People who film alone with a mirrorless camera need a handheld camera stabilizer gimbal: a powered three-axis carrier that keeps the camera level while they walk, run or turn. They carry it all day in a shoulder bag and balance it by hand in the field. They hold it upright, level like a torch or low beside the knee, and sometimes stand it on a table and let it follow their face. It therefore comes with a tracking camera, a briefcase handle and a folding tripod. The camera's rear screen must stay visible, no cable may hang outside, and the arms must hold still when the power is off. It is used in dry weather.

The maker assembles camera accessories and consumer electronics. It can call on machine shops, forges, sheet-metal works, moulders, foundries, composite shops, and makers of motors, batteries and circuits.

| Target | Value |
|---|---|
| Yearly volume | 200,000 |
| Camera with lens | 0.4 to 2 kg |
| Pan | endless |
| Roll and tilt | at least 280° each |
| Speed, each axis | 360°/s |
| Running time, balanced, at 1.7 W mean | 13 h |
| Full charge from a 5 V, 2.5 A USB-C supply | at most 4 h |
| Mass with all accessories, no camera | at most 1.5 kg |
| Folded, without tripod and handle | within 280 x 350 mm, seen from the side |
| Standing on its tripod with 2 kg | stable on an 8° slope |
| Camera plate | Arca-type, 38 mm, 45° flanks |
| Accessory rail | NATO type, 21.2 mm |
| Accessory shoes | ISO 518 |
| Camera, tripod and accessory threads | 1/4-20 UNC |
| Factory cost | at most €130 |

---

**1. What a 2 kg camera asks of a motor**

A 2 kg camera 5 mm off its axis asks 2 x 9.81 x 0.005 = 0.10 N m. At 20 mm off it asks 0.39 N m. Motors for the second case would be heavy and drain the battery, so the user balances the camera and the motor covers only the remainder. I take 0.15 N m rated and 0.24 N m peak. That allows about 7 mm of error.

**2. Keeping the rear screen visible**

A level roll axis through the camera puts a 48 mm motor drum straight behind the screen. I tilt the axis instead, rising 36° to the front. The motor's upper edge then lies about 52 mm below the point where roll and tilt cross, while the camera's seat is 35 mm below it.

The tilt motor stands on one side only. A yoke round both sides would be stiffer, but it would add an arm and limit the camera's width. The upright arm's inner face is 58.5 mm from the crossing, and the other side is open.

**3. Four slides to find the balance**

- Pan arm: 25 mm of travel.
- Roll arm: 26 mm.
- Upright arm: 24 mm.
- Camera plate: 40 mm, moved by a knob with a 12-tooth pinion of module 0.5, 18.8 mm a turn.

Both bent arms and the plate carry scales with 2 mm steps. PET liners 0.3 mm proud keep the arms off the painted rotors.

Each slide locks with a lever. The pan and roll levers turn 120° on M3, which closes 0.17 mm. The tilt lever lies in a rotor pocket with little room, so it gets the same 0.17 mm from 48° on a left-hand M8 x 1.25. All levers have a twelve-point bore on a hexagonal stud, so each can be set in 30° steps whatever the thread's start.

**4. One joint, used three times**

Gears would put backlash into the picture, so each motor drives its arm directly. All three joints share motor, shaft, bearings, lock and driver board, which serves the cost.

- Speed: the motor gives 0.11 N m/A, so 360°/s (6.28 rad/s) makes 0.7 V. At 7.2 V and 3.3 ohm, (7.2 - 0.7)/3.3 = 2.0 A remains, or about 0.22 N m.
- Bearings: the worst case is the grip held level. The camera's centre is then 160 mm beyond the pan motor's mouth and 175 mm from the far bearing. With 12 mm between bearing centres, 19.6 N x 175/12 = 286 N. The links raise this to an estimated 360 N, against a static rating of 840 N: a factor of 2.3 at rest; the added load of running must be worked out.
- Power off: a geared actuator pushes a 2 mm pin into the rotor. The roll and tilt rotors have a second hole for the folded pose.

**5. Arms that are also cable ducts**

A die cannot pull a core out of a bent duct, so the pan and roll arms are bent 6063-T6 extrusions, 21 x 11 mm with 1.4 mm walls. A slot lets the harness in over the whole slide.

With the grip level, the slotted section sees about 3.5 N m: 3,500 x 6.4/980 = 23 MPa in bending. Held on its side, the load twists this slotted part instead. That is the arm's soft spot: as an open section it sees 3,500 x 1.4/41 = 120 MPa in shear, about its yield. The relief from the slot's closed ends must be worked out, or the wall thickened.

The roll and tilt housings clamp the arm ends in slit necks with two M2.5 screws each, so a motor can be replaced.

**6. Endless pan**

A 12-ring slip ring sits in the pan shaft's 6.6 mm bore. Two motors beyond it can draw 4.4 A at peak and the sensor board's two feeds about 0.5 A; the three boards' own supplies take up to 0.45 A more. That exceeds the five 1 A rings of each pole, so the firmware must hold the two motors to 4 A together, and to 3.7 A while their two locks, of 0.15 A each, move. Two rings carry the bus. Roll and tilt have end stops to protect their wires.

**7. Thirteen hours in the grip**

One 18650 cell holds about 11 Wh, only 6.6 h at 1.7 W. Two in series give 7.2 x 3.1 = 22.3 Wh, and the pack of 36.9 x 18.6 x 68 mm fits the grip. A 5 V, 2.5 A supply allows 1.3 A into the pack. Quick charging is left out for cost.

**8. Carrying low and standing**

Camera and gimbal weigh about 3.3 kg, or 32 N. A hand 90 mm from the handle's pivot makes 2.9 N m. Friction under a finger-tight M4 screw would slip, so 36 face teeth hold the handle in 10° steps.

The tripod feet stand about 124 mm from the axis, so the nearest tipping edge is 62 mm away. The common centre of mass is about 0.3 m up. Folded down, the legs extend the grip.

**9. Materials and processes at 200,000 a year**

- Housings, rotors, upright and horizontal arms, upper plate, handle bracket, rail jaw, levers: die-cast aluminium A380. Magnesium would be lighter but dearer, and the mass estimate allows aluminium. Bearing bores, arm sockets, slide faces and the handle bracket's shoe slot are machined after casting.
- Rail, lower plate, plate seat and the jaws of the camera carrier: sawn from 6063-T6 extrusions, because each has one constant section.
- Shells, covers and keys: moulded PC-ABS. The grip shells have 2.5 mm walls, 1.5 mm under the pads.
- Hub, legs, handle and rack: moulded PA6-GF30, for stiffness.
- Studs and clamp screws: cold-headed and rolled.
- Shafts and threaded sockets: turned 303 stainless steel.
- Grip pads: pressed NBR, bonded on.
- Bought: motors, bearings, lock actuators, slip ring, battery, screen, joystick, switches, camera module, standard screws and magnets.

**10. Wiring**

An eight-core harness runs from the main board through shafts and arms to the sensor board in the upright arm. Each joint's driver board sits behind its motor. The sensor board feeds the camera's USB-C port and the tracking camera's contacts through separate fuses.

**11. Order of assembly**

1. Build the three motors on the bench: bearings, stator, rotor with shaft, washer and nut, lock, driver board.
2. Fit socket, trigger, dial, pan motor and battery in the front shell. Close it with the rear shell, which carries screen and main board. Add pads and rail.
3. Set liners, stud and lever on the pan rotor. Lay on the arm, close the bridge, thread the harness and clamp on the roll motor. Repeat for roll arm and tilt motor.
4. Set liners, stud and lever on the tilt rotor, then fit the upright arm with its clamping shoe, the dock and the sensor board. Plug in the leads and close the cover.
5. Slide on the horizontal arm with its plates.
6. Calibrate, then add tracking camera, handle and tripod.

For service, the taped covers peel off, and a lever lifts off its stud once its small screw is out. For the pan and roll levers the bridge is swung open first; for the tilt lever the upright arm must come off.

**12. Check against the brief**

One change named below is not yet in the model: its joints have no outside latches.

- Volume, 200,000 a year: met in the choice of processes; line capacity to be tested.
- Payload, 0.4 to 2 kg: to be tested, since the twist of the arms is open. The torque suffices when the camera is balanced within 7 mm. Below 0.5 kg the horizontal arm must first be clamped 5 mm higher. The lower plate also has a second pair of threads, which sets the camera seat 18 mm further forward and needs a hex key.
- Pan endless: met by the slip ring; clearance between roll motor and handle at the handle's steepest setting is to be tested.
- Roll and tilt: met, 330° and 320°. Long lenses are to be tried for clearance.
- Speed: met on voltage; acceleration to be tested.
- Running time: 22.3/1.7 = 13.1 h on paper, to be tested. There is no allowance for an ageing battery, and poor balance shortens it; a margin needs cells above 3.1 Ah.
- Charge: 3.1/1.3 = 2.4 h plus the final taper; to be tested.
- Mass: not shown. The budget is 1.18 kg; aluminium castings may bring it to an estimated 1.3 kg. To be summed from the model and weighed.
- Folded size: estimated 245 x 317 mm; to be tested.
- Slope: met on paper, about 10° with the handle on: 8° uses 300 x tan 8° = 42 mm of the 62 mm to the edge; to be tested, since the masses are estimates.
- Camera plate, rail and threads: met by dimension, 38 mm at 45°, 21.2 mm and 1/4-20.
- Shoes: met by dimension; the fit, and the cap's release from its mould, are to be tested. Both slots are parallel, 18.7 x 2.07 mm. With a draft of 0.6° they would widen by 2 x 18 x tan 0.6° = 0.38 mm, to 19.1 x 2.45 mm at the mouth, and hold an accessory mainly by its front end. The bracket's slot is therefore milled; its lips end 5 mm before the stop, where the cutter runs out. The cap's slot is moulded round a polished core without draft.
- Rear screen: met upright, the roll motor being 52 - 35 = 17 mm below the camera's seat; with the grip level behind the screen, the view must still be drawn.
- Following a face: not shown; the tracking camera's software has to be tested.
- Cables: met for the gimbal's own; a control lead from its port to the camera would still run outside. Question to the buyer: may this one short lead show, or should the camera be controlled by radio, which not every model accepts?
- Holding when off: missed when the supply fails suddenly, otherwise to be tested. The pins hold once the motors have lined the arms up with their holes; a sudden loss of supply leaves the arms loose. Each joint must get an outside latch that the user can close by hand after such a loss; room for the pan joint's, in the crowded head of the grip, has to be shown before release.
- Cost: not costed; parts must be priced against €130 before release. Shared joints, aluminium castings and plain charging serve it.

Trade-offs I accept: it is not sealed against rain, and only 0.8 mm of metal closes the handle's pivot hole. The locks have no hand release, so pinned arms stay pinned while the battery is empty; the buyer must be asked whether that will do. The twist of the slotted arms must be worked out and tested first.

design.py (build123d, millimetres) builds the pieces and their assembly, and ends with product, the parts list, where each made piece names the folder of its shop programs. Its other words: bodies: what moves as one, the first standing still; joins: how the copies of a body hold; joints: a tree, each at 0 in the pose drawn; stops: copies that meet at the end of a range; couples: gears, screws, belts and cables; followers: pushed along until they touch; springs: their two ends; cables: drawn only; order: each copy with the way it comes from, and how far; show: about six seconds of the product at work; yearly: how many are made in a year; spec: the ratings, loads, sizes and flows of such a product; drives: what moves each axis; tools: tool points with their payload. Part 1 of 4:

FILE: design.py
"""Three-axis handheld camera stabiliser with tracking camera, briefcase handle and folding tripod."""
import functools
import math

from build123d import *

# The lens looks to -x, the screen to +x; the tilt motor lies at +y.

DRAFT, FINE_DRAFT, SHUT_OFF = 1.0, 0.6, 4  # the last where the halves of a mould shut on each other
PAD = 1.0  # rubber skin of grip, handle and legs
PAN_POSE = -5

# Tripod
HUB_Z, HUB_H, HUB_D = 20, 22.5, 35
HUB_PLATE, HUB_SCREW_R, LEG_SLOT = (-1.6, 1.6), 10.8, (-5.7, 6.1)  # the slot is wider on the wave washer's side
LEG_PIVOT_R, LEG_PIVOT_Z, LEG_PIN = 10.5, 26, (3, 16)
LEG_ANGLES, LEG_DROOP = (197, 317, 77), 11
LEG_START, LEG_L, LEG_W, LEG_CROWN_R = 9, 122, 27, 17
TONGUE_W, TONGUE_R, FOOT_X, FOOT_W = 11, 4.5, (113.4, 119.6), 20.4
LEG_NOTCHES, NOTCH_PITCH = (21, 22), 3.5  # first place and number, along the legs' lower edges
UNC, UNC_PITCH, UNC_DRILL = 6.35, 1.27, 5.1  # 1/4-20 UNC, ISO 1222 tripod thread

# Grip and head. Rows: height, tip, half width, and the corner's length and width
GRIP_Z, SEAM_X, SHELL_WALL, GRIP_FLOOR = 42, 19, 2.5, 3.5
ROOT_R = 0.8  # where floors, ribs and bosses meet the shells' wall
PAN_Z, HEAD_HALF, SCREEN_X = 194.5, 20.8, 36.2
FRONT_ROWS = [(41, -14.5, 17.2, 17, 16), (45, -16, 18, 18, 17), (49, -15.5, 18, 18, 17), (55, -12, 18, 18, 17), (64, -10, 18, 18, 17), (118, -10, 18, 18, 17), (126, -11.3, 18, 18, 17),
              (134, -16, 18.6, 19, 17), (146, -16.3, 20.3, 20, 18.5), (158, -16.3, 20.7, 20, 19), (165, -18.6, HEAD_HALF, 20.5, 19.6), (171, -20.8, HEAD_HALF, 20.5, 19.8), (176, -20.9, HEAD_HALF, 20.5, 19.8)]
REAR_ROWS = [(41, 31.7, 17.2, 12, 16), (45, 32.5, 18, 13, 17), (118, 32.5, 18, 13, 17), (126, 34, 18, 13, 15), (134, 36, 18.6, 10, 10), (146, SCREEN_X, 20.3, 5.5, 5.5),
             (158, SCREEN_X, 20.7, 4.2, 3.6), (165, SCREEN_X, HEAD_HALF, 4.2, 3.6), (197, SCREEN_X, HEAD_HALF, 4.2, 3.6)]
PAD_Z, STRIPE_X, CHIN_Z = (46, 132.5), 13, 125
SHELL_SCREWS = [(y * s, z) for y, z in ((10, 50), (12, 125.5)) for s in (-1, 1)]  # under the rear pad
FRAME_X, FRAME_Y, FRAME_FOOT = (11.7, 18.2), (8.5, 15.4), 122.6  # two legs of the pan housing carry the arms' moment into the grip
MOTOR_LUGS = [(-14, 164), (14, 164)]
SIDE_SCREW = (29, 188)
BATTERY_X, BATTERY_Z, BATTERY = 11.2, 54, (36.9, 18.6, 68)  # two 18650 cells
BATTERY_RIBS = (66, 88, 110)
SCREEN_Z, SCREEN = 173, (33.4, 35)
JOYSTICK, KEYS, POWER_KEY = (-7.5, 142), [(10, 146.5), (7, 135.5)], (21.3, 154)
KEY_D, KEY_SEAT_X, POWER_SEAT_Y, SWITCH_H, SWITCH_TRAVEL = 7.2, 32.3, 16.8, 4.3, 0.3
FREE_PLAY, STICK_SWING = 0.2, 15  # the play keeps a key or the trigger off its switch at any tolerance
SLIDER, SLIDER_TRAVEL, CHARGE_PORT = (29, 172), 3, (28.6, 153)
DIAL_X, DIAL_Z, DIAL_D, DIAL_H, DIAL_RIBS = -2.3, 147.5, 31, 9, 48
TRIGGER_PIVOT, TRIGGER_W, TRIGGER_SWING = (-5.3, 143), 16, 4.6
TRIGGER_BOARD_X, TRIGGER_SCREWS, TRIGGER_SWITCH_Z = -4, [(-11.8, 139.3), (11.8, 139.3)], 138
MAIN_BOARD_X, MAIN_SCREWS = 26, [(-14.3, 166), (6.5, 154.3), (-6.5, 132.5)]
RAIL_X, RAIL_Z, RAIL_TOP, RAIL_W, RAIL_SCREWS = 10.5, (164, 191), -26.8, 21.2, [(14.6, 176.5), (14.6, 186)]  # NATO accessory rail
RAIL_TONGUE, RAIL_PIN = (6.5, 4, 1.2), (4, 168.5)  # place, width and height of the housing's tongue in the rail; the bracket's pin in its cross groove
SOCKET_D, SOCKET_NECK, SOCKET_H, SOCKET_FLANGE, RAIL_SEAT = 9, 3.1, 6.5, 13, -20.8
SOCKET_Z = GRIP_Z + GRIP_FLOOR + 0.27 - SOCKET_NECK  # its flange lies on the floor, and its face stands back from the tripod's seat
BOARD_T = 1.0

# Joints: z = 0 at the housing's mouth, the rotor above it
DRUM_D, DRUM_L, MOTOR_L, DRUM_WALL = 48.4, 22.5, 34, 1.7
WEB, CARRIER_TOP, CARRIER_D, LEAD_IN = (-16.5, -14), -1.5, 21.5, 0.25
BEARING_BORE, BEARING_D, BEARING_W, BEARING_FLANGE, FLANGE_D = 10, 19, 5, 1, 21  # F6800, static rating 840 N
BEARING_FIT = BEARING_D - 0.01  # N7
STATOR_D, STATOR_Z, RING_D, RING_SEAT, SPIGOT_Z, LEAD_HOLE = 33.6, (-12, -3), 38, 36.2, -2.6, (4.8, -15.2)
ROTOR_GAP, ROTOR_T, ROTOR_CEILING, LINER_T = 0.4, 7.5, 3.5, 0.3
SHAFT_BORE, SHAFT_END, SHAFT_COLLAR, SHAFT_TOP, SHAFT_KNURL = 6.6, -22.3, 8.4, 10.5, 10.54
LOCK_R, LOCK_PIN, LOCK_STROKE = 21.2, 2, 2.6
DRIVER_D, DRIVER_Z, DRIVER_SCREWS = 35, -24.4, [(0, 14.5), (0, -14.5)]
NECK_END, NECK_W, NECK_FACE, SOCKET_FLOOR, SOCKET_DEPTH = 44, 26, -5, 30, 18
NECK_SCREWS, SLIT_Z, SLIT_W, SLIT_ROOT = [(36, -6), (36, 6)], -12, 0.6, 26
ROLL_RANGE, TILT_RANGE = (-95, 235), (-110, 210)
ROLL_STOWED, TILT_STOWED = 90, -36  # folded flat for the bag
SEAT_Z = ROTOR_T + LINER_T
LINER, LINER_X, LINER_RECESS = (5, 15), 9.7, 0.2
ARM_LINERS, TILT_LINERS = [(-LINER_X, 0), (LINER_X, 0)], [(-LINER_X, -3.3), (LINER_X, 11), (LINER_X, -6)]

# Arms: one hollow profile. Paths: corners of the side that slides
ARM_W, ARM_H, ARM_R, ARM_WALL, SLOT_W = 21, 11, 3.4, 1.4, 8.6
ARM_PLAY, NECK_LEAD_IN = (0.25, 0.05), 0.5  # a side, in a neck's milled socket; the extrusion is held to 0.2 in width and 0.1 in height
ARM_SECTION, ARM_MID = [(s * ARM_W / 2, v, ARM_R) for s, v in ((-1, 0), (1, 0), (1, ARM_H), (-1, ARM_H))], ARM_H / 2
ROLL_RISE = 36  # of the roll axis
PAN_TAIL, PAN_RUN, PAN_RISE, PAN_BEND_R = -26, 58, 74.2, 29.5
ROLL_TAIL, ROLL_RUN, ROLL_REACH, ROLL_RISE_L, ROLL_BEND_R = -56, 59, 98.5, 120.3, 35
PAN_SLIDE, ROLL_SLIDE, TILT_SLIDE, PLATE_SLIDE = (-15, 10), (-20, 6), (-7, 17), (-24, 16)  # each stops short of where a link would strike another
ROLL_SLOT_END, SLOT_TAIL_W = 32, 6  # beyond the slide's stop the slot runs on, too narrow for the shaft's collar
TILT_FACE = ROLL_REACH - SOCKET_DEPTH
HARNESS, FEEDER = 2.3, 2.7  # eight cores in a sleeve: 28 AWG through the arms, 26 AWG from the main board to the pan motor
TICK_STEP, TICK_DEPTH, TICK_LENGTHS = 2, 0.2, (7, 4, 4, 4, 4)  # the balance scales
PAN_SCALE, ROLL_SCALE = (-22, 3), (-32, 5)  # first tick and number of groups; they are read against the bridge's edge

# Clamps: a stud is screwed in first; its lever then goes over the stud's hexagon in any of twelve positions, under a screw that is tight on the stud's end
HINGE_Y, HINGE_Z, BRIDGE_Z, BRIDGE_L, CLAMP_Y, STUD_Z = -14.3, 11.4, 12.2, 24, 16, ROTOR_T + 0.6
LEVER_L, LEVER_D, LEVER_HUB, LEVER_T, LOCK_HUB, JAW_T = 26, 8.4, 4.2, 2.2, 10.5, 4.5
LEVER_TURNS = {"pan": 120, "roll": 120, "tilt": 48, "handle": 480}
TILT_LEVER, TILT_RESERVE, TILT_POCKET = 191, 12, ROTOR_T - 2.4  # the lever's angle when tight, and the turn that is left for wear
STUD_AF, STUD_HOLE, STUD_PILOT, STUD_SHANK, CLAMP_SCREW = 5, 6.1, 4.4, 4.6, (3, 4, 7.6, 1.5)  # the screw's thread, length, head and its height
# Studs: thread, then the depths at which pilot, hexagon, shank and thread end
CLAMP_STUD, TILT_STUD, PIVOT_SCREW, RAIL_SCREW = (3, 0, 7.8, 7.8, 12.2), (8, 3.65, 8.1, 8.1, 13), (4, 0, 10, 27.6, 35), (4, 0, 10, 14.6, 24.5)

# Camera carrier: the origin is where the roll and tilt axes cross
UPRIGHT_Y, UPRIGHT_Z, UPRIGHT_HALF, UPRIGHT_FOOT_HALF, UPRIGHT_CHAMFER = (58.5, TILT_FACE - SEAT_Z), (-74, 30.5), 14.7, 13, 3
TILT_CLAMP, TILT_KEY = 13, -12  # heights of the shoe's stud and screw
ARM_CATCH_Z, ARM_CATCH, ARM_CATCH_PIN = -70.5, (4, 9), (2.5, 1.6)  # the sprung pin under the horizontal arm
SENSOR_Y, SENSOR_SCREWS, CAMERA_PORT_Z = 61.4, [(-6, -43), (6, -60)], 13
CAMERA_PORT_Y, USB_C = 64.4, (3.26, 8.94, 7.35)  # USB-C socket's shell
TRACKER_X, TRACKER_Y, TRACKER_Z, LENS_D = (-15.3, 15.7), (57.5, 73), (33.7, 72), 17
BEAM_Z, BEAM_TOP, COLLAR_TOP, COLLAR_SEAT_Y, COLLAR_SCREW = -68.5, -55.5, -46, 68.5, (-17.7, -58)
CARRIER_X, PLATE_Y, PLATE_Z, PLATE_X, PLATE_HALF, PLATE_T = (13, 47), -4, -59.5, (-27, 70), 19.5, 8.5
PLATE_JAW, PLATE_JAW_Z, PLATE_LEVER_Z = (22, -28), -61.3, -65.3
PLATE_BEVEL, PLATE_SCALE = 30, (-22, 4)  # the tail is cut back under the seat to pass the roll clamp; first tick and groups of the scale
KNOB_X, KNOB_Z, KNOB_Y, KNOB_D = 38.5, -63.9, (-49, -33), 11.5
MODULE, PINION_TEETH, RACK_W = 0.5, 12, 5
RACK_END, RACK_PEG = KNOB_X - PLATE_SLIDE[0] + 1.1, (58, 2.5, 3)
STOP_SCREWS = [(CARRIER_X[0] - 2 - PLATE_SLIDE[1], PLATE_Y), (61.5, PLATE_Y - 5.1)]  # their heads end the plate's slide
SEAT_X, SEAT_Y, SEAT_T, SEAT_SCREWS = 40, (-27, 15), 4, [(31, PLATE_Y - 9), (49, PLATE_Y + 9)]
SEAT_SHIFT = -18
ARCA_W, UPPER_Y, UPPER_L, UPPER_W, UPPER_H = 38, -12, 64, 28, 11  # Arca-Swiss dovetail
UPPER_Z = PLATE_Z + PLATE_T + SEAT_T
UPPER_JAW = (SEAT_X + ARCA_W / 2 + 4.5, -8)
CATCH_AT, CATCH_W, CATCH_T, CATCH_NOSE, CATCH_BUTTON, CATCH_STROKE = (SEAT_X + 5.7, -19), 4, 2.5, 3.4, (5, 3), 2.8  # the upper plate's safety catch
CATCH_SPRING, CATCH_LUGS = (2.5, 0.3, 10, 12.5), (-21, 11)  # diameter, wire, fitted and free length; the plate's two lugs
CAMERA_SLOT, GUIDE_SCREWS, GUIDE_Z, FENCE_X = 6, (-9, 9), 8.2, 19  # with the screw's slot the fence meets bodies that reach 13 to 25 behind their socket
CAMERA_CENTRE = (-3, -10, 6.5)  # where a 2 kg camera's centre of mass balances the carrier and the roll arm

# Briefcase handle
HANDLE_AT, HANDLE_LEAN, HANDLE_RANGE = (107, 5, 152), 33.5, (-10, 167)
HANDLE_NECK, HANDLE_R, HANDLE_L, HANDLE_PAD_Z, HANDLE_STRIPE = 9.5, 15, 143, (36, 139.5), 3.5
HANDLE_ROWS = [(0, HANDLE_R, 9.2, 2.5, 8), (16, HANDLE_R, 9.2, 2.5, 8), (24, 15.6, 11, 6, 10), (33, 18.6, 16.4, 16, 15.2), (38, 18.8, 16.6, 16.5, 15.5), (HANDLE_L, 18.8, 16.6, 16.5, 15.5)]
HANDLE_FLARE = [(0, 0), (119, 0), (127, 0.8), (135, 4), (HANDLE_L, 4.6)]
BRACKET_Y, BRACKET_T, BRACKET_FRONT, BRACKET_HOLE, RAIL_CLAMP = -36.5, 6, -6.8, (61.5, 163.5), (-30, 176)
ROSETTE_TEETH, ROSETTE_R, ROSETTE_H = 36, (12.1, 13.4), 0.9  # face teeth between bracket and handle
SHOE_SLOT, SHOE_L, SHOE_GAP, SHOE_NOTCH = (18.7, 2.07), 18, 12.6, (19.2, 5)  # ISO 518 accessory shoe; in the notch at the bracket's stop a 10 mm cutter runs out
HANDLE_SEAM = 33

CUT, KEEP, ALONE = Mode.SUBTRACT, Mode.INTERSECT, Mode.PRIVATE
UNIT = {"x": Vector(1, 0, 0), "y": Vector(0, 1, 0), "z": Vector(0, 0, 1)}


# ---------------------------------------------------------------- sketches and features
def outline(*points, grow=0.0):
    """A polygon through (u, v) or (u, v, corner radius), offset outwards by grow."""
    if sum(a[0] * b[1] - a[1] * b[0] for a, b in zip(points, points[1:] + points[:1])) < 0:
        points = points[::-1]
    spots = [Vector(p[0], p[1]) for p in points]
    corners = []
    for i, p in enumerate(points):
        a, b = (spots[i] - spots[i - 1]).normalized(), (spots[(i + 1) % len(spots)] - spots[i]).normalized()
        turn = math.atan2(a.cross(b).Z, a.dot(b))
        tip = spots[i] + Vector(a.Y + b.Y, -a.X - b.X) * (grow / (1 + a.dot(b)))
        r = max(p[2] + grow * math.copysign(1, turn), 0.3) if len(p) > 2 and p[2] else 0
        run = r * math.tan(abs(turn) / 2)
        corners.append((tip - a * run, tip + (b - a).normalized() * (r / math.cos(turn / 2) - r) if r else None, tip + b * run))
    edges = []
    for (start, middle, end), following in zip(corners, corners[1:] + corners[:1]):
        edges += [Edge.make_three_point_arc(start, middle, end)] if middle is not None else []
        edges += [Edge.make_line(end, following[0])] if (end - following[0]).length > 1e-6 else []
    return Face(Wire(edges))


def rect(u0, u1, v0, v1, r=0):
    return outline((u0, v0, r), (u1, v0, r), (u1, v1, r), (u0, v1, r))


def centred(w, h, u=0, v=0, r=0):
    return rect(u - w / 2, u + w / 2, v - h / 2, v + h / 2, r)


def oval(w, h, u=0, v=0):
    return centred(w, h, u, v, min(w, h) / 2)


def disc(d, u=0, v=0):
    return Face(Wire([Edge.make_circle(d / 2, Plane((u, v, 0)))]))


def mirrored(*half):
    """The points of a symmetric outline from those of its right half."""
    return [*half, *[(-p[0], *p[1:]) for p in reversed(half) if p[0]]]


def blended(*faces, r=0):
    """Faces united, their sharp corners rounded to r."""
    face = faces[0].fuse(*faces[1:]).clean().faces()[0]
    ways = lambda v: [e.tangent_at(k) for e in face.edges() for k in (0, 1) if (e.position_at(k) - Vector(v)).length < 1e-5]
    return face.fillet_2d(r, [v for v in face.vertices() if ways(v)[0].cross(ways(v)[1]).length > 0.05]) if r else face


def slab(face, axis, start, end, draft=0.0, mode=Mode.ADD):
    """Extrudes a sketch along an axis, narrowing from start to end. Sketch axes: (y, z) on x, (x, z) on y, (x, y) on z."""
    plane = {"x": Plane.YZ, "y": Plane.XZ, "z": Plane.XY}[axis]
    solid = Solid.extrude_taper(face.face(), (0, 0, abs(end - start)), draft) if draft else Solid.extrude(face.face(), (0, 0, abs(end - start)))
    if plane.z_dir.dot(UNIT[axis]) * (end - start) < 0:
        solid = solid.mirror(Plane.XY)
    solid = solid.moved(Pos(UNIT[axis] * start) * plane.location)
    return solid if mode == ALONE else add(solid, mode=mode)


def both_ways(face, axis, parting, low, high, draft=DRAFT):
    """A body that narrows to both sides of its parting plane."""
    return slab(face, axis, parting, low, draft, ALONE) + slab(face, axis, parting, high, draft, ALONE)


def turned(*profile, axis="z", at=(0, 0, 0), mode=Mode.ADD):
    """Revolves a profile of (radius, height) about an axis through a point."""
    frame = Plane(at, x_dir=UNIT["y" if axis == "x" else "x"], z_dir=UNIT[axis])
    return revolve(outline(*profile).moved(frame.location * Plane.XZ.location), Axis(at, UNIT[axis]), mode=mode)


def ring(bore, d, z0, z1, mode=Mode.ADD):
    return turned((bore / 2, z0), (d / 2, z0), (d / 2, z1), (bore / 2, z1), mode=mode)


def hole(at, along, d, depth, **more):
    return {"at": list(at), "along": list(along), "d": d, "depth": depth, **more}


TAP_DRILL = {2: 1.6, 2.5: 2.05, 3: 2.5, 4: 3.3, 8: 6.8, UNC: UNC_DRILL}
PITCHES = {2: 0.4, 2.5: 0.45, 3: 0.5, 4: 0.7, 8: 1.25, UNC: UNC_PITCH}


def tapped(at, along, size, thread, depth=None, **more):
    pitch = {"pitch": UNC_PITCH} if size == UNC else {}
    return hole(at, along, TAP_DRILL[size], depth or thread + 0.6 * size, tap=size, tap_depth=thread, **pitch, **more)


def drill(holes):
    """Cuts drilled, reamed, tapped and countersunk holes."""
    for h in holes:
        r, wide = h["d"] / 2, h.get("tap", h.get("ream", h["d"])) / 2
        deep, mouth = h.get("tap_depth", h["depth"]), h.get("countersink", 0) / 2
        profile = [(0, -0.5)] + ([(mouth, -0.5), (mouth, 0), (wide, mouth - wide)] if mouth else [(wide, -0.5)]) + [(wide, deep)]
        profile += [(r, deep)] * (wide > r) + [(r, h["depth"])] * (deep < h["depth"]) + [(0, h["depth"] + 0.6 * r)]
        add(turned(*profile, mode=ALONE).moved(Plane(tuple(h["at"]), z_dir=tuple(h["along"])).location), mode=CUT)


def machined(blank, holes):
    with BuildPart() as piece:
        add(blank)
        drill(holes)
    return piece.part


def between(rows, z):
    """The row at height z, on smooth curves that pass through the given rows and never overshoot them."""
    k = max(0, min(sum(r[0] <= z for r in rows) - 1, len(rows) - 2))
    rate = lambda i, j: (rows[i + 1][j] - rows[i][j]) / (rows[i + 1][0] - rows[i][0])

    def slope(i, j):
        p, q = rate(max(i - 1, 0), j), rate(min(i, len(rows) - 2), j)
        return 2 * p * q / (p + q) if p * q > 0 else 0

    h = rows[k + 1][0] - rows[k][0]
    t = min(max((z - rows[k][0]) / h, 0), 1)
    return [(1 + 2 * t) * (1 - t) ** 2 * rows[k][j] + t * (1 - t) ** 2 * h * slope(k, j) + t * t * (3 - 2 * t) * rows[k + 1][j] + t * t * (t - 1) * h * slope(k + 1, j) for j in range(1, len(rows[0]))]


def nose(z, root, tip, half, long, wide, draft=1.2):
    """The edges of half a section: drafted flanks from x = root, two elliptic corners, and the flat between them at x = tip."""
    way, k = math.copysign(1, tip - root), 0.5523
    lean = math.tan(math.radians(draft))
    side = half - lean * (abs(tip - root) - long)
    flat, edges = max(side - wide, 0.3), []
    for s in (1, -1):
        bend = [(tip - way * long, s * side, z), (tip - way * long * (1 - k), s * (side - lean * long * k), z), (tip, s * (flat + (side - flat) * k), z), (tip, s * flat, z)]
        edges.append([Edge.make_line((root, s * half, z), bend[0]), Edge.make_bezier(*bend)])
    return [*edges[0], Edge.make_line((tip, flat, z), (tip, -flat, z)), *edges[1][::-1]]


def heights(z0, z1, step=4.5):
    count = math.ceil((z1 - z0) / step)
    return [z0 + (z1 - z0) * i / count for i in range(count + 1)]


def frame(at, x, z):
    return Plane(at, x_dir=x, z_dir=z).location


def polar(r, angle):
    return r * math.cos(math.radians(angle)), r * math.sin(math.radians(angle))


def hexagon(flats):
    return outline(*[polar(flats / math.sqrt(3), 60 * k) for k in range(6)])


def lean(run, angle=FINE_DRAFT):
    return abs(run) * math.tan(math.radians(angle))


# ---------------------------------------------------------------- tripod
PIN_Z = LEG_PIVOT_Z - HUB_Z
HUB_HOLES = [tapped((0, 0, HUB_H), (0, 0, -1), UNC, HUB_H + 3, HUB_H + 5)]


def thrice(solid, mode=Mode.ADD):
    for angle in (0, 120, 240):
        add(solid.rotate(Axis.Z, angle), mode=mode)


def hub_moulding():
    with BuildPart() as hub:
        turned((0, HUB_PLATE[1]), (15.9, HUB_PLATE[1]), (17.1, 15), (HUB_D / 2, 15.4), (HUB_D / 2 + 0.1, HUB_H - 1.3), (HUB_D / 2 - 1, HUB_H), (0, HUB_H))
        ceiling = lambda r: PIN_Z + TONGUE_R / math.cos(math.radians(LEG_DROOP)) - lean(1, LEG_DROOP) * (r - LEG_PIVOT_R)
        slot = slab(rect(5.5, 20, *LEG_SLOT), "z", 1, 14, FINE_DRAFT, ALONE)
        thrice(slot & slab(outline((4, -2), (21, -2), (21, ceiling(21)), (4, ceiling(4))), "y", -8, 8, mode=ALONE), CUT)  # the ceiling is the leg's stop
        pocket = slab(outline((-1.6, -1), (1.6, -1), (1.5, PIN_Z + 1.5, 1.45), (-1.5, PIN_Z + 1.5, 1.45)), "y", -9, 9, mode=ALONE)
        thrice((pocket & slab(centred(6, LEG_PIN[1] + 0.4), "z", -1, 9, FINE_DRAFT, ALONE)).translate((LEG_PIVOT_R, 0, 0)), CUT)
        thrice(slab(disc(2.35, *polar(HUB_SCREW_R, 60)), "z", HUB_PLATE[1], 12, FINE_DRAFT, ALONE), CUT)
        turned((SOCKET_FLANGE / 2, HUB_H), (15, HUB_H), (14.6, 14), (SOCKET_FLANGE / 2 + 0.2, 14), mode=CUT)  # the boss backs the whole of the socket's flange
        for angle in (44, 76):
            thrice(slab(disc(3, *polar(13, angle)), "z", 14, 8.8, DRAFT, ALONE), CUT)
        thrice(slab(rect(4.5, 15.8, -1, 1), "z", 13.5, HUB_H - 0.5, DRAFT, ALONE))
        slab(disc(UNC_DRILL - 0.3), "z", 0, HUB_H, FINE_DRAFT, CUT)
    return hub.part


def make_tripod_hub():
    return machined(hub_moulding(), HUB_HOLES)


def make_hub_plate():  # holds the three pins in their pockets
    low, top = HUB_PLATE
    with BuildPart() as plate:
        slab(disc(31.7), "z", top, low, 6)
        thrice(slab(rect(5.4, 20, LEG_SLOT[0] - 0.15, LEG_SLOT[1] + 0.15), "z", low, top, 2, ALONE), CUT)
        thrice(slab(disc(3.4, *polar(HUB_SCREW_R, 60)), "z", low, top, 2, ALONE), CUT)
        for s in (-1, 1):
            thrice(slab(centred(2.8, 1.7, LEG_PIVOT_R, s * 7.2), "z", top, PIN_Z - LEG_PIN[0] / 2, 2, ALONE))
        slab(disc(UNC + 0.45), "z", low, top, 2, CUT)
    return plate.part


def leg_crown(inset):
    return slab(disc(2 * (LEG_CROWN_R - inset), 0, -LEG_PIVOT_R), "x", 0, LEG_L + 5, mode=ALONE)


def leg_panel(gap=0.0):
    return slab(rect(LEG_START + 3.5 + gap, LEG_L - 4 - gap, 1.6 + gap - LEG_W / 2, LEG_W / 2 - 1.6 - gap, 4.5), "z", 0.2, 8, mode=ALONE)


LEG_HOLES = [hole((0, -TONGUE_W / 2, 0), (0, 1, 0), LEG_PIN[0] + 0.1, TONGUE_W + 1)]


def leg_moulding():
    plan = rect(LEG_START, LEG_L, -LEG_W / 2, LEG_W / 2, 5.5)
    with BuildPart() as leg:
        slab(plan, "z", 0, 7, DRAFT)
        add(leg_crown(0), mode=KEEP)
        slab(outline((LEG_START, -1), (LEG_L + 0.4, -1), (LEG_L - 2.4, 7), (LEG_START + 2.5, 7), (LEG_START, 3)), "y", -15, 15, mode=KEEP)
        slab(plan, "z", 0, -2.2, 12)
        tongue = slab(rect(-TONGUE_R, 18, -TONGUE_R, TONGUE_R, TONGUE_R), "y", -7, 7, mode=ALONE)
        add(tongue & both_ways(rect(-6, 19, -TONGUE_W / 2, TONGUE_W / 2), "z", 0, -6, 6))
        add(leg_panel() - leg_crown(PAD), mode=CUT)
        for x0, x1 in ((20, 40), (41.6, 61), (62.6, 82), (83.6, FOOT_X[0] - 1.6), (FOOT_X[0], FOOT_X[1])):  # bays between ribs
            add(slab(rect(x0, x1, -10.6, 10.6, 1.5), "z", -2.2, 6, DRAFT, ALONE) & leg_crown(PAD + 2.2), mode=CUT)
        slab(rect(-2.2, 18.4, -3.2, 3.2, 1), "z", -5, 2.2, DRAFT, CUT)
        for s in (-1, 1):
            add(slab(rect(12, 18.4, s * 6.4, s * 10.6, 1), "z", -2.2, 6, DRAFT, ALONE) & leg_crown(PAD + 2.2), mode=CUT)
        first, count = LEG_NOTCHES
        notch = slab(outline((-1.1, -2.3), (1.1, -2.3), (0.4, -1.6), (-0.4, -1.6)), "y", 10, LEG_W / 2, mode=ALONE)
        add([notch.translate((first + k * NOTCH_PITCH, y, 0)) for k in range(count) for y in (0, -10 - LEG_W / 2)], mode=CUT)
        for y in (-9, 9):
            slab(disc(1.5, 82.8, y * 0.55), "z", -2, -4.3, DRAFT)  # pips on which the folded legs meet
    return leg.part


def make_leg():
    return machined(leg_moulding(), LEG_HOLES)


def make_leg_pad():
    with BuildPart() as pad:
        add(leg_panel(0.15))
        add(leg_crown(0), mode=KEEP)
        add(leg_crown(PAD), mode=CUT)
    return pad.part


def make_foot():
    floor = lambda x: (x * math.sin(math.radians(LEG_DROOP)) - LEG_PIVOT_Z) / math.cos(math.radians(LEG_DROOP))
    x0, x1 = FOOT_X[0] + 0.2, FOOT_X[1] - 0.2
    with BuildPart() as foot:
        slab(outline((x0, 4), (x0, floor(x0), 1), (x1, floor(x1), 1), (x1, 4)), "y", -FOOT_W / 2, FOOT_W / 2)
        slab(rect(x0, x1, -FOOT_W / 2, FOOT_W / 2, 1.3), "z", -6, 4, mode=KEEP)
        add(leg_crown(PAD + 2.2), mode=KEEP)
    return foot.part


# ---------------------------------------------------------------- grip and head
@functools.cache
def grip_skin(way, inset=0.0):
    """Half of grip and head, in front of the seam (-1) or behind it (1); with an inset it reaches past the seam."""
    rows, root = FRONT_ROWS if way < 0 else REAR_ROWS, SEAM_X - way * inset
    sections = []
    for z in heights(rows[0][0] - inset / 4, rows[-1][0] + inset / 4):
        tip, half, long, wide = between(rows, z)
        half += lean(inset, 1.2) - inset
        sections.append(Wire([*nose(z, root, tip - way * inset, half, long - inset, wide - inset), Edge.make_line((root, -half, z), (root, half, z))]))
    return Solid.make_loft(sections)


def shell_span(way, z0, z1, past=3):
    """What lies between two heights, with the draft of the shell's pull."""
    x0, x1 = SEAM_X - way * past, SEAM_X + way * 45
    return slab(outline((x0, z0 - lean(past)), (x1, z0 + lean(45)), (x1, z1 - lean(45)), (x0, z1 + lean(past))), "y", -30, 30, mode=ALONE)


def pad_field(way, gap=0.0):
    z0, z1 = PAD_Z[0] + gap, PAD_Z[1] - gap
    if way < 0:
        return slab(outline((-30, z0), (STRIPE_X - gap, z0, 2.5), (STRIPE_X - gap, z1 - 1.3, 2.5), (-30, z1 - 1.3)), "y", -30, 30, mode=ALONE)
    field = outline(*mirrored((25, z0), (25, z1), (14.5, z1, 3), (7.5, CHIN_Z - gap, 9)))
    return slab(field, "x", SEAM_X - 2 if not gap else SEAM_X + gap, 45, mode=ALONE)


def grip_pad(way):
    with BuildPart() as pad:
        add(grip_skin(way) & pad_field(way, 0.15))
        add(grip_skin(way, PAD), mode=CUT)
    return pad.part


def make_front_pad():
    return grip_pad(-1)


def make_rear_pad():
    return grip_pad(1)


def rooted(hollow, parts, ends):
    """A hollow, rounded along the edges in which its parts meet, but for those on the end faces at x = ends."""
    return hollow.fillet(ROOT_R, [e for e in new_edges(*parts, combined=hollow) if all(abs(e.center().X - x) > 0.01 for x in ends)])


def shell_room(way, top, bosses, ends):
    """A shell's hollow round its screw bosses, the pack's cradles, and a ledge under and over the pack."""
    root, (long, wide, high) = SEAM_X + way * 32, BATTERY
    skin, span = grip_skin(way, SHELL_WALL), shell_span(way, GRIP_Z + GRIP_FLOOR, top)
    inside = bosses + [slab(centred(40, 1.8, 0, z), "x", root, SEAM_X - way * 3, FINE_DRAFT, ALONE) for z in BATTERY_RIBS]
    bays = rooted((skin & span).cut(*inside), [skin, span, *inside], [SEAM_X - way * SHELL_WALL, *ends])
    room = bays + slab(oval(long + 0.2, wide + 0.2, BATTERY_X), "z", BATTERY_RIBS[0] - 3, BATTERY_RIBS[-1] + 3, mode=ALONE)
    return room.cut(*[slab(centred(12, 1.7, 0, z), "x", root, SEAM_X + way * (14 if way < 0 else 3), FINE_DRAFT, ALONE) for z in (BATTERY_Z - 0.7, BATTERY_Z + high + 0.8)])


def socket_pin(reach=0):
    """The socket's hole, and the flat seat on which the tripod's rim bears."""
    return slab(disc(SOCKET_D), "z", GRIP_Z, GRIP_Z + GRIP_FLOOR + 0.5, mode=ALONE) + slab(disc(HUB_D + 0.6), "z", GRIP_Z - 1 - reach, HUB_Z + HUB_H, mode=ALONE)


def webbed(d, y, z):
    """A screw boss's section, drawn out into the nearest wall."""
    return oval(d, 12, y, z - 6 + d / 2) if z < BATTERY_Z else oval(12, d, y + math.copysign(6 - d / 2, y), z)


def frame_faces(z):
    """Front and back of the pan housing's legs at a height; below them the shells meet at their seam."""
    shrink = lean(PAN_Z + WEB[0] - z)
    return (FRAME_X[0] + shrink, FRAME_X[1] - shrink) if z > FRAME_FOOT else (SEAM_X, SEAM_X)


FRONT_TOP = PAN_Z - DRUM_L
SHELF_Z, SHELF_END = DIAL_Z + DIAL_H + 1.6, DIAL_X + 6


def rim_core():
    """Chamfers the inside of the front shell's open top; the chamfer widens towards the seam, so that the mould can shut above it."""
    tip, back, z = -18.7, SEAM_X + 3, FRONT_TOP - 0.5
    plan = outline(*[(x, s * (18.5 + x * lean(1, SHUT_OFF)), r) for x, s, r in ((tip, -1, 18.2), (back, -1, 0), (back, 1, 0), (tip, 1, 18.2))])
    return slab(plan, "z", z, z - 2, 45, ALONE) + slab(plan, "z", z, z + 5, mode=ALONE)


@functools.cache
def make_front_shell():
    bosses = [slab(webbed(5.4, y, z), "x", -16, frame_faces(z)[0], FINE_DRAFT, ALONE) for y, z in SHELL_SCREWS + MOTOR_LUGS]
    room = shell_room(-1, 190, bosses, [frame_faces(z)[0] for _, z in SHELL_SCREWS + MOTOR_LUGS])
    shelf = slab(centred(44, 2, 0, SHELF_Z), "x", -22, SHELF_END, FINE_DRAFT, ALONE)
    room = rooted(room - shelf, [room, shelf], [SHELF_END])
    inside = [slab(disc(4.6, y, z), "x", -16, TRIGGER_BOARD_X, FINE_DRAFT, ALONE) for y, z in TRIGGER_SCREWS]
    inside += [slab(centred(1.8, 5.6, s * (TRIGGER_W / 2 + 1.15), TRIGGER_PIVOT[1]), "x", -18, TRIGGER_BOARD_X, FINE_DRAFT, ALONE) for s in (-1, 1)]
    with BuildPart() as shell:
        add(grip_skin(-1) & shell_span(-1, GRIP_Z, FRONT_TOP))
        add(pad_field(-1) - grip_skin(-1, PAD), mode=CUT)
        add(room.cut(*inside), mode=CUT)
        add(rim_core(), mode=CUT)
        pilots = [(y, z, frame_faces(z)[0], 10.6) for y, z in SHELL_SCREWS + MOTOR_LUGS] + [(y, z, TRIGGER_BOARD_X, 6.2) for y, z in TRIGGER_SCREWS]
        for y, z, top, depth in pilots:
            slab(disc(1.85, y, z), "x", top, top - depth, FINE_DRAFT, CUT)
        slab(centred(DIAL_D + 1.4, DIAL_H + 1.1, 0, DIAL_Z + DIAL_H / 2, 0.8), "x", -20, DIAL_X + 3, FINE_DRAFT, CUT)
        slab(rect(-TRIGGER_W / 2 - 0.3, TRIGGER_W / 2 + 0.3, 132.3, 145.2, 1.2), "x", -20, -8, FINE_DRAFT, CUT)
        x, z = TRIGGER_PIVOT
        slab(outline((x - 1.3, z - 1.3, 1.25), (x + 2, z - 1.35), (x + 2, z + 1.35), (x - 1.3, z + 1.3, 1.25)), "y", -10.6, 10.6, mode=CUT)
        slab(outline((DIAL_X - 3, -3, 2.95), (DIAL_X + 7, -3.1), (DIAL_X + 7, 3.1), (DIAL_X - 3, 3, 2.95)), "z", SHELF_Z - 1.2, SHELF_Z + 1.2, mode=CUT)
        slab(disc(16.3, *POWER_KEY), "y", 16.5, 25, mode=CUT)
        add(socket_pin(), mode=CUT)
    return shell.part


def side_cores(side, reach=0):
    """What the rear shell's two side slides form: screw seats, charging port, slider slot and power key."""
    out, x, z = side * (HEAD_HALF + 1 + reach), *SIDE_SCREW
    seat = HEAD_HALF - 0.35
    cores = [turned((0, side * 17.9), (1.1, side * 17.9), (1.1, side * (seat - 1.15)), (2.25, side * seat), (2.25, out), (0, out), axis="y", at=(x, 0, z), mode=ALONE)]
    if side < 0:
        return cores + [slab(centred(6.7, 12.6, *CHARGE_PORT, 2.2), "y", -17, out, mode=ALONE)]  # takes a USB-C plug's moulding, 12.35 x 6.5
    cores += [slab(centred(3.4, 7.5 + 2 * SLIDER_TRAVEL, *SLIDER, 0.5), "y", 17.5, out, mode=ALONE) + slab(centred(5.4, 19.5, *SLIDER, 2), "y", HEAD_HALF - 1, out, mode=ALONE)]
    return cores + [slab(disc(KEY_D + 0.4, *POWER_KEY), "y", POWER_SEAT_Y - 0.3, out, mode=ALONE) + slab(disc(KEY_D + 2.6, *POWER_KEY), "y", HEAD_HALF - 0.7, out, mode=ALONE)]


@functools.cache
def make_rear_shell():
    bosses = [slab(webbed(7.4, y, z), "x", 36, SEAM_X, FINE_DRAFT, ALONE) for y, z in SHELL_SCREWS]
    room = shell_room(1, PAN_Z - 2.2, bosses, [SEAM_X])
    inside = [slab(disc(4.6, y, z), "x", 37, MAIN_BOARD_X + BOARD_T, DRAFT, ALONE) for y, z in MAIN_SCREWS]
    inside += [slab(disc(KEY_D + 2.8, y, z), "x", 37, KEY_SEAT_X, FINE_DRAFT, ALONE) for y, z in KEYS]
    inside += [slab(rect(POWER_SEAT_Y - 0.2, 22, POWER_KEY[1] - 5.2, POWER_KEY[1] + 5.2), "x", 37, SEAM_X - 1, FINE_DRAFT, ALONE)]
    with BuildPart() as shell:
        add(grip_skin(1) & shell_span(1, GRIP_Z, PAN_Z))
        slab(outline((SCREEN_X - 2, PAN_Z + 1), (SCREEN_X + 1, PAN_Z + 1), (SCREEN_X + 1, PAN_Z - 2)), "y", -25, 25, mode=CUT)
        turned((0, SCREEN_X - 2), (9.7, SCREEN_X - 2), (9.3, SCREEN_X + 1.4, 0.8), (0, SCREEN_X + 1.4), axis="x", at=(0, *JOYSTICK))
        add(pad_field(1) - grip_skin(1, PAD), mode=CUT)
        add(room.cut(*inside), mode=CUT)
        tab = slab(outline((SEAM_X, 18.1), (SEAM_X, HEAD_HALF - 0.15), (12, HEAD_HALF - 0.3), (12, 18.25)), "z", 140, 170, mode=ALONE)
        add(tab & slab(disc(16, *POWER_KEY), "y", 15, 25, mode=ALONE))  # the panel's tongue round the power key
        for y, z in SHELL_SCREWS[2:]:
            slab(disc(5.4, y, z), "x", SEAM_X, frame_faces(z)[1], DRAFT)
        for y, z in SHELL_SCREWS:
            slab(disc(2.4, y, z), "x", frame_faces(z)[1], SEAM_X + 2, mode=CUT)
            slab(disc(4.9, y, z), "x", 37, SEAM_X + 2, FINE_DRAFT, CUT)
        for y, z in MAIN_SCREWS:
            slab(disc(1.8, y, z), "x", MAIN_BOARD_X + BOARD_T, MAIN_BOARD_X + BOARD_T + 6.2, mode=CUT)
        for y, z in KEYS:
            turned((0, KEY_SEAT_X - 1), (KEY_D / 2 + 0.2, KEY_SEAT_X - 1), (KEY_D / 2 + 0.25, SCREEN_X - 0.8), (KEY_D / 2 + 1.6, SCREEN_X + 0.4), (0, SCREEN_X + 0.4), axis="x", at=(0, y, z), mode=CUT)
        slab(disc(15.8, *JOYSTICK), "x", SCREEN_X + 2, 31.5, DRAFT, CUT)
        slab(centred(SCREEN[0] + 0.2, SCREEN[1] + 0.2, 0, SCREEN_Z, 2.6), "x", SCREEN_X + 1, SCREEN_X - 1, mode=CUT)
        slab(centred(23.4, 28.4, 0, SCREEN_Z, 1), "x", SCREEN_X, 33.2, mode=CUT)
        slab(pan_drum_plan(0.2), "z", PAN_Z - 3, PAN_Z + 1, mode=CUT)
        for side in (-1, 1):
            for core in side_cores(side):
                add(core, mode=CUT)
    return shell.part


def make_socket():  # 1/4-20 UNC; knurled, and pressed in from inside against its flange
    low = SOCKET_NECK
    with BuildPart() as socket:
        turned((UNC / 2, 0), (SOCKET_D / 2 - 0.3, 0), (SOCKET_D / 2 + 0.03, 0.35), (SOCKET_D / 2 + 0.03, low), (SOCKET_FLANGE / 2, low), (SOCKET_FLANGE / 2, SOCKET_H), (UNC / 2, SOCKET_H))
    return socket.part


RAIL_SECTION = [(RAIL_X + u, v) for u, v in mirrored((7.4, RAIL_SEAT), (7.4, RAIL_TOP + 5), (RAIL_W / 2, RAIL_TOP + 1.8), (RAIL_W / 2, RAIL_TOP + 1.2), (RAIL_W / 2 - 1.2, RAIL_TOP))]
RAIL_SECTION += [(RAIL_TONGUE[0] + s * (RAIL_TONGUE[1] / 2 + 0.03), RAIL_SEAT - deep * (RAIL_TONGUE[2] + 0.2)) for s, deep in ((-1, 0), (-1, 1), (1, 1), (1, 0))]
RAIL_HOLES = [hole((x, RAIL_TOP, z), (0, 1, 0), 4.3, 7, countersink=9.2) for x, z in RAIL_SCREWS]
RAIL_GROOVE = (3.2, 1.7)


def make_rail():
    with BuildPart() as rail:
        slab(outline(*RAIL_SECTION), "z", *RAIL_Z)
        slab(centred(RAIL_W + 2, RAIL_GROOVE[0], RAIL_X, RAIL_PIN[1]), "y", RAIL_TOP, RAIL_TOP + RAIL_GROOVE[1], mode=CUT)
        drill(RAIL_HOLES)
    return rail.part


def flatted(d):
    return disc(d) - rect(d / 2 - 0.6, d, -d, d)


def make_dial():
    rim = [polar(DIAL_D / 2 - 0.45 * (k == 2), (i + k / 3) * 360 / DIAL_RIBS) for i in range(DIAL_RIBS) for k in range(3)]
    with BuildPart() as dial:
        add(Solid.make_loft([outline(*rim).outer_wire(), outline(*[(u * 0.992, v * 0.992) for u, v in rim]).outer_wire().translate((0, 0, DIAL_H))], True))
        turned((3.4, 0), (DIAL_D / 2 - 2.2, 0), (DIAL_D / 2 - 2.35, DIAL_H - 1.8, 0.9), (3.55, DIAL_H - 1.8, 0.9), mode=CUT)
        slab(flatted(3.96).face(), "z", DIAL_H, DIAL_H - 5, mode=CUT)
        slab(disc(4.4), "z", 0, DIAL_H - 5, DRAFT, CUT)
    return dial.part


def make_trigger():  # the origin is on its pivot
    with BuildPart() as trigger:
        slab(rect(-TRIGGER_W / 2, TRIGGER_W / 2, -9.5, 2.2, 1), "x", 0, -19, FINE_DRAFT)
        slab(outline((1, 3), (-12.6, 3), (-13.8, -3, 12), (-18.2, -8.6, 0.6), (-16.5, -10), (1, -10)), "y", -9, 9, mode=KEEP)
        slab(outline(*[(-v, u, *r) for u, v, *r in mirrored((9, -1), (9, 13.5, 6), (4, 19))]), "z", -11, 4, mode=KEEP)
        slab(rect(-TRIGGER_W / 2 + 1.4, TRIGGER_W / 2 - 1.4, -8.25, 0.8, 0.5), "x", 0, -11, FINE_DRAFT, CUT)
        slab(rect(-4.5, 4.5, -7.7, -6.4), "x", -11, -14, FINE_DRAFT, CUT)
        slab(disc(2.6, 0, TRIGGER_SWITCH_Z - TRIGGER_PIVOT[1]), "x", -11.5, TRIGGER_BOARD_X - SWITCH_H - FREE_PLAY - TRIGGER_PIVOT[0], DRAFT)
        for s in (-1, 1):
            slab(disc(2.4), "y", s * (TRIGGER_W / 2 - 1.2), s * 10.2)
    return trigger.part


def make_key():  # its flange lies on z = 0
    with BuildPart() as key:
        turned((0, -1), (KEY_D / 2 + 0.9, -1), (KEY_D / 2 + 0.9, 0), (KEY_D / 2, 0), (KEY_D / 2 - 0.06, 4.2, 0.7), (0, 4.4))
        turned((0, -1), (2.5, -1), (2.4, 2.6), (1.2, 2.6), (1.1, FREE_PLAY - 1), (0, FREE_PLAY - 1), mode=CUT)
    return key.part


def make_joystick_cap():  # rubber, stretched over the stick
    with BuildPart() as cap:
        turned((0, 5.3), (3.6, 5.1), (5.4, 4.6, 0.9), (5.5, 2), (4.3, 2), (4.2, 3.4), (2.3, 3.4), (2.2, 0), (0.87, 0), (0.87, 3), (0, 3))
    return cap.part


def make_slider():  # z points out of the head; its flange runs on the inside of the wall
    with BuildPart() as slider:
        slab(centred(3.6, 18), "z", 0, -1.2, DRAFT)
        slab(centred(3, 7, r=0.5), "z", 0, 3.9, DRAFT)
        slab(centred(4, 0.8), "z", 3.5, 4, mode=CUT)
        slab(centred(5, 1.54), "z", -1.2, 0, mode=CUT)
    return slider.part


def board(face, screws, bore=2.4):
    with BuildPart() as plate:
        slab(face, "z", 0, BOARD_T)
        for u, v in screws:
            slab(disc(bore, u, v), "z", 0, BOARD_T, mode=CUT)
    return plate.part


MAIN_OUTLINE = [(9, 129.5, 1), (14.6, 135, 1), (15.6, 144, 1), (15.6, 183, 1), (-17.4, 183, 1), (-17.4, 148, 1), (-14.6, 135, 1), (-9, 129.5, 1)]
TRIGGER_OUTLINE = [(-14.2, 137, 1), (-9, 133.5, 1), (9, 133.5, 1), (14.2, 137, 1), (14.2, 145.5, 1), (-14.2, 145.5, 1)]


def make_main_board():
    return board(outline(*MAIN_OUTLINE), MAIN_SCREWS)


def make_trigger_board():
    return board(outline(*TRIGGER_OUTLINE), TRIGGER_SCREWS)


# ---------------------------------------------------------------- the three joints
def carrier(stock):
    """The web's tube for stator and bearings, the posts of the driver board, and the hole for the winding's leads."""
    seat, bore, top = CARRIER_D / 2, BEARING_FIT / 2, CARRIER_TOP + stock
    rim = [(seat + stock, top)] if stock else [(seat, top - LEAD_IN), (seat - LEAD_IN, top)]
    mouth = [(bore - stock, top)] if stock else [(bore, top - LEAD_IN), (bore + LEAD_IN, top)]
    turned((0, WEB[0]), (seat + 1.9, WEB[0]), (seat + 1.9, WEB[1]), (seat + 0.9, WEB[1], 0.9), (seat + 0.8, STATOR_Z[0]), (seat + 1.6 * stock, STATOR_Z[0]), *rim, (0, top))
    turned((0, WEB[0]), (bore + LEAD_IN, WEB[0]), (bore - 1.7 * stock, WEB[0] + LEAD_IN + 1.7 * stock), *mouth, (0, top), mode=CUT)
    for x, y in DRIVER_SCREWS:
        slab(disc(4.6, x, y), "z", WEB[0], DRIVER_Z, 1.5)
    slab(disc(*LEAD_HOLE), "z", WEB[1], WEB[0], DRAFT, CUT)  # the winding's leads and their plug


DOWN, UP = (0, 0, -1), (0, 0, 1)
JOINT_HOLES = [tapped((x, y, DRIVER_Z), UP, 2, 4.6) for x, y in DRIVER_SCREWS] + [hole((LOCK_R, 0, 0), DOWN, LOCK_PIN + 0.1, 1 - WEB[0])]

NECK_HOLES = [h for x, y in NECK_SCREWS for h in (hole((x, y, NECK_FACE + 1), DOWN, 2.7, 7), tapped((x, y, -DRUM_L), UP, 2.5, 5.6, 6.6))]
STOCK = 0.25


def drum_plan(inset=0.0, end=NECK_END):
    return blended(disc(DRUM_D - 2 * inset), rect(0, end - inset, inset - NECK_W / 2, NECK_W / 2 - inset, max(4.5 - inset, 1)), r=9 + inset)


def arm_socket(stock, reach=0):
    """The neck's socket for the arm's end. It is cast with stock and draft and milled parallel; the neck screws take 0.45 N m and thread lock."""
    corners = [(u + math.copysign(ARM_PLAY[0] - ARM_PLAY[1], u), v - SOCKET_DEPTH, r) for u, v, r in ARM_SECTION]
    section, mouth = outline(*corners, grow=ARM_PLAY[1] - stock), outline(*corners, grow=ARM_PLAY[1] + NECK_LEAD_IN)
    lead_in = slab(mouth, "x", NECK_END, NECK_END - 2 * NECK_LEAD_IN, 45, ALONE) + slab(mouth, "x", NECK_END, NECK_END + 1 + reach, mode=ALONE)
    return slab(section, "x", NECK_END, SOCKET_FLOOR, FINE_DRAFT * bool(stock), ALONE) + lead_in


def housing_casting(stock=STOCK):
    bore = DRUM_D / 2 - DRUM_WALL
    with BuildPart() as housing:
        slab(drum_plan(), "z", -DRUM_L, NECK_FACE, DRAFT)
        slab(outline(*mirrored((0, -DRUM_L - 1), (30, -DRUM_L - 1), (30, -13), (NECK_W / 2 + 0.5, NECK_FACE - 4.5, 4), (NECK_W / 2 - 4, NECK_FACE, 9))), "x", -30, 50, mode=KEEP)
        slab(disc(DRUM_D + 0.02), "z", -DRUM_L, 0, DRAFT)
        for x, y in NECK_SCREWS:
            slab(disc(8.4, x, y), "z", NECK_FACE - 1.5, NECK_FACE + 2, 10)
            slab(disc(5.1, x, y), "z", NECK_FACE + 2, NECK_FACE + 1, mode=CUT)
        slab(disc(2 * bore - 0.6), "z", 0, WEB[1], DRAFT, CUT)
        slab(rect(RING_D / 2 + 0.45, bore + 1, -2.4, 2.4), "z", WEB[1], 0, FINE_DRAFT)  # lock pin's guide and the rotor's stop
        slab(disc(2 * bore), "z", -DRUM_L, WEB[0], DRAFT, CUT)
        slab(rect(15, SOCKET_FLOOR, -8.5, 8.5, 1), "z", -DRUM_L, WEB[0], DRAFT, CUT)
        slab(rect(LOCK_R + 3.6, SOCKET_FLOOR + 0.2, -7, 7, 1), "z", -DRUM_L, -9.5, DRAFT, CUT)  # the harness's well
        for y in (-3.9, 3.9):
            slab(centred(6, 1.4, LOCK_R, y * 1.12), "z", WEB[0], WEB[0] - 3, FINE_DRAFT)  # cheeks for the lock actuator
        add(arm_socket(stock), mode=CUT)
        carrier(stock)
    return housing.part


def make_motor_housing():
    with BuildPart() as housing:
        add(housing_casting(0))
        slab(rect(SLIT_ROOT, NECK_END + 1, -20, 20), "z", SLIT_Z - SLIT_W / 2, SLIT_Z + SLIT_W / 2, mode=CUT)
        drill(JOINT_HOLES + NECK_HOLES)
    return housing.part


def cover_body(wall=0.0):
    r, depth, past = DRUM_D / 2 - wall, MOTOR_L - DRUM_L - wall, -0.5 * bool(wall)
    drum = turned((0, past), (r, past), (r - 0.5, 3.5, 8), (r - 2.6, depth, 1), (r - 3.9, depth), (r - 6.2, depth - 0.9), (0, depth - 0.9), mode=ALONE)
    half, end = NECK_W / 2 - wall, NECK_END - 1.5 - wall
    plan = lambda h, e, root, z: outline(*[(v, u, *k) for u, v, *k in mirrored((h + 7.3, root - 11), (h, root, 9), (h, e, 4 - wall))]).outer_wire().translate((0, 0, z))
    return drum + Solid.make_loft([plan(half, end, 21.3 - wall, past), plan(half - 1.2, end - 2.5, 20.5 - wall, 2.2 - wall), plan(half - 4.5, end - 13, 18.5 - wall, depth - 3.2)], True)


def make_motor_cover():  # z points away from the housing
    with BuildPart() as cover:
        add(cover_body())
        add(cover_body(1.4), mode=CUT)
        lip = DRUM_D / 2 - DRUM_WALL - 0.15
        arc = turned((lip - 1.1, -1.6), (lip, -1.6), (lip, 0), (lip + 0.8, 0), (lip + 0.5, 3.4), (lip - 1.2, 9.3), (lip - 1.3, 9.3), mode=ALONE)
        add(arc & slab(outline((-30, -30), (12, -30), (12, 30), (-30, 30)), "z", -2, 10, mode=ALONE))
    return cover.part


def pan_drum_plan(gap=0.0):
    return blended(disc(2 * (HEAD_HALF + gap)), outline((0, -3 - gap), (LOCK_R + 2.4 + gap, -2.7 - gap, 2), (LOCK_R + 2.4 + gap, 2.7 + gap, 2), (0, 3 + gap)))


EAR_Y = HEAD_HALF - SHELL_WALL - 0.3
EAR_X, EAR_SIDES, EAR_UNDER = (SEAM_X + 1, SEAM_X + 3, SIDE_SCREW[0] + 3), (EAR_Y - 3.2, EAR_Y + 0.1), -9.8  # the gusset's foot and top, and the ear's end
PAN_HOLES = JOINT_HOLES + [tapped((x, RAIL_SEAT, z - PAN_Z), (0, 1, 0), 4, 7.3, 8.4) for x, z in RAIL_SCREWS]
PAN_HOLES += [tapped((SIDE_SCREW[0], s * EAR_Y, SIDE_SCREW[1] - PAN_Z), (0, -s, 0), 2, 4.2) for s in (-1, 1)]
PAN_HOLES += [hole((FRAME_X[1], y, z - PAN_Z), (-1, 0, 0), 2.4, 6.8) for y, z in SHELL_SCREWS[2:] + MOTOR_LUGS]


def rail_seat(reach=0):
    return slab(rect(RAIL_X - 8, RAIL_X + 8, -DRUM_L, RAIL_Z[1] - PAN_Z + 0.3), "y", RAIL_SEAT, RAIL_SEAT - 2 - reach, mode=ALONE)


def lock_window():
    """In the skirt of the pan housing, for the lock actuator and the feeder."""
    half = 3.65 + lean(DRUM_L + WEB[0], SHUT_OFF)
    return slab(rect(10, 30, -half, half), "z", -DRUM_L, WEB[0], SHUT_OFF, ALONE)


def pan_casting(stock=STOCK):
    r, bore = HEAD_HALF + 0.2, RING_D / 2 + 0.55
    with BuildPart() as housing:
        slab(outline((-r, -r, r), (SEAM_X, -r), (SEAM_X, r), (-r, r, r)), "z", -DRUM_L, 0, FINE_DRAFT)
        slab(disc(2 * r - 0.2), "z", -DRUM_L, 0, FINE_DRAFT)
        slab(rect(10, LOCK_R + 2.6, -2.8, 2.8, 2), "z", -DRUM_L, 0, FINE_DRAFT)
        add(rail_seat(), mode=CUT)
        x, wide, high = RAIL_TONGUE
        slab(rect(x - wide / 2, x + wide / 2, 1 - DRUM_L, RAIL_Z[1] - PAN_Z - 1, 1), "y", RAIL_SEAT, RAIL_SEAT - high, DRAFT)
        for s in (-1, 1):  # ears for the panel's screws
            ear = slab(rect(15, EAR_X[2], s * EAR_SIDES[0], s * EAR_SIDES[1]), "z", -DRUM_L, -3.2, FINE_DRAFT, ALONE)
            add(ear & slab(outline((14, -DRUM_L), (EAR_X[0], -DRUM_L), (EAR_X[1], EAR_UNDER), (35, EAR_UNDER), (35, 0), (14, 0)), "y", -25, 25, mode=ALONE))
        slab(disc(2 * bore), "z", 0, WEB[1], FINE_DRAFT, CUT)
        slab(disc(2 * bore - 0.8), "z", -DRUM_L, WEB[0], DRAFT, CUT)
        add(lock_window(), mode=CUT)
        for s in (-1, 1):
            for outer, foot in ((FRAME_Y[1], FRAME_FOOT), (EAR_Y - 0.1, MOTOR_LUGS[0][1] - 3.2)):
                slab(rect(*FRAME_X, s * FRAME_Y[0], s * outer), "z", WEB[0], foot - PAN_Z, FINE_DRAFT)
        carrier(stock)
    return housing.part


def make_pan_housing():
    return machined(pan_casting(0), PAN_HOLES)


ROTOR_HUB_Z, SPIGOT_D, SHAFT_SEAT = CARRIER_TOP + BEARING_FLANGE, RING_SEAT - 0.06, SHAFT_KNURL - 0.04


def rotor_body(d, lock, travel, stock, liners):
    """Disc, magnet ring's spigot and shaft boss; a lug that meets the lock pin's guide just past each end of the travel."""
    r, low, spigot = d / 2, ROTOR_HUB_Z, SPIGOT_D / 2
    turned((0, low), (6.35, low), (6.4, low + 0.6), (8, low + 1), (8.2, ROTOR_CEILING), (16.3, ROTOR_CEILING), (16.6, SPIGOT_Z), (spigot - 2 * LEAD_IN, SPIGOT_Z), (spigot + stock, SPIGOT_Z + 2 * LEAD_IN + stock),
           (spigot + 1.2 * stock, ROTOR_GAP), (r, ROTOR_GAP), (r - 0.12, ROTOR_T - 0.8), (r - 0.9, ROTOR_T), (0, ROTOR_T))
    turned((0, low), (SHAFT_SEAT / 2 - 1.4 * stock, low), (SHAFT_SEAT / 2 - stock, ROTOR_T - 1.5), (6.6, ROTOR_T - 1.5), (6.7, ROTOR_T), (0, ROTOR_T), mode=CUT)
    for x, y in liners:
        slab(centred(LINER[0] + 0.1, LINER[1] + 0.1, x, y, 1.5), "z", ROTOR_T, ROTOR_T - LINER_RECESS, mode=CUT)
    if travel:
        add(slab(rect(20.3, 21.9, -2.3, 2.3), "z", ROTOR_GAP, -2.2, DRAFT, ALONE).rotate(Axis.Z, lock + 180 - sum(travel) / 2))
    else:
        slab(disc(5.4, LOCK_R), "z", ROTOR_GAP, ROTOR_T - 3, DRAFT)


def lock_holes(*angles):
    """For the pin at the working pose and at the stowed one; the pan arm stows where it works."""
    return [hole((*polar(LOCK_R, angle), ROTOR_GAP), UP, LOCK_PIN + 0.2, LOCK_STROKE, countersink=2.9) for angle in angles]


def slide_rotor_casting(d, lock, travel, stock=STOCK):
    with BuildPart() as rotor:
        rotor_body(d, lock, travel, stock, ARM_LINERS)
        slab(disc(6.6, 0, CLAMP_Y - 1.4), "z", ROTOR_CEILING + 0.5, -0.3, 2)
        for s in (-1, 1):
            slab(rect(s * 6.6, s * HINGE_HALF, HINGE_Y - 3, HINGE_Y + 3.2, 1), "z", ROTOR_T - 1, HINGE_Z + 2.7, DRAFT)
    return rotor.part


PAN_ROTOR, ROLL_ROTOR, TILT_ROTOR = (2 * HEAD_HALF, 0, None), (DRUM_D - 1, 90, ROLL_RANGE), (DRUM_D - 1, -ROLL_RISE, (-TILT_RANGE[1], -TILT_RANGE[0]))
HINGE_HALF, FLOOR_T = 11, 2
CLAMP_HOLES = [tapped((0, CLAMP_Y, ROTOR_T), DOWN, 3, 5.2, 6), hole((HINGE_HALF, HINGE_Y, HINGE_Z), (-1, 0, 0), 2.55, 6), tapped((-HINGE_HALF, HINGE_Y, HINGE_Z), (1, 0, 0), 2.5, 5.4, 6.4)]
PAN_ROTOR_HOLES = CLAMP_HOLES + lock_holes(PAN_ROTOR[1])
ROLL_ROTOR_HOLES = CLAMP_HOLES + lock_holes(ROLL_ROTOR[1], ROLL_ROTOR[1] - ROLL_STOWED)
TILT_ROTOR_HOLES = [tapped((0, TILT_CLAMP, TILT_POCKET), DOWN, 8, 7.6, 9.5, hand="left"), tapped((0, TILT_KEY, SEAT_Z + FLOOR_T), DOWN, 2.5, 5.4, 6.8)] + lock_holes(TILT_ROTOR[1], TILT_ROTOR[1] + TILT_STOWED)
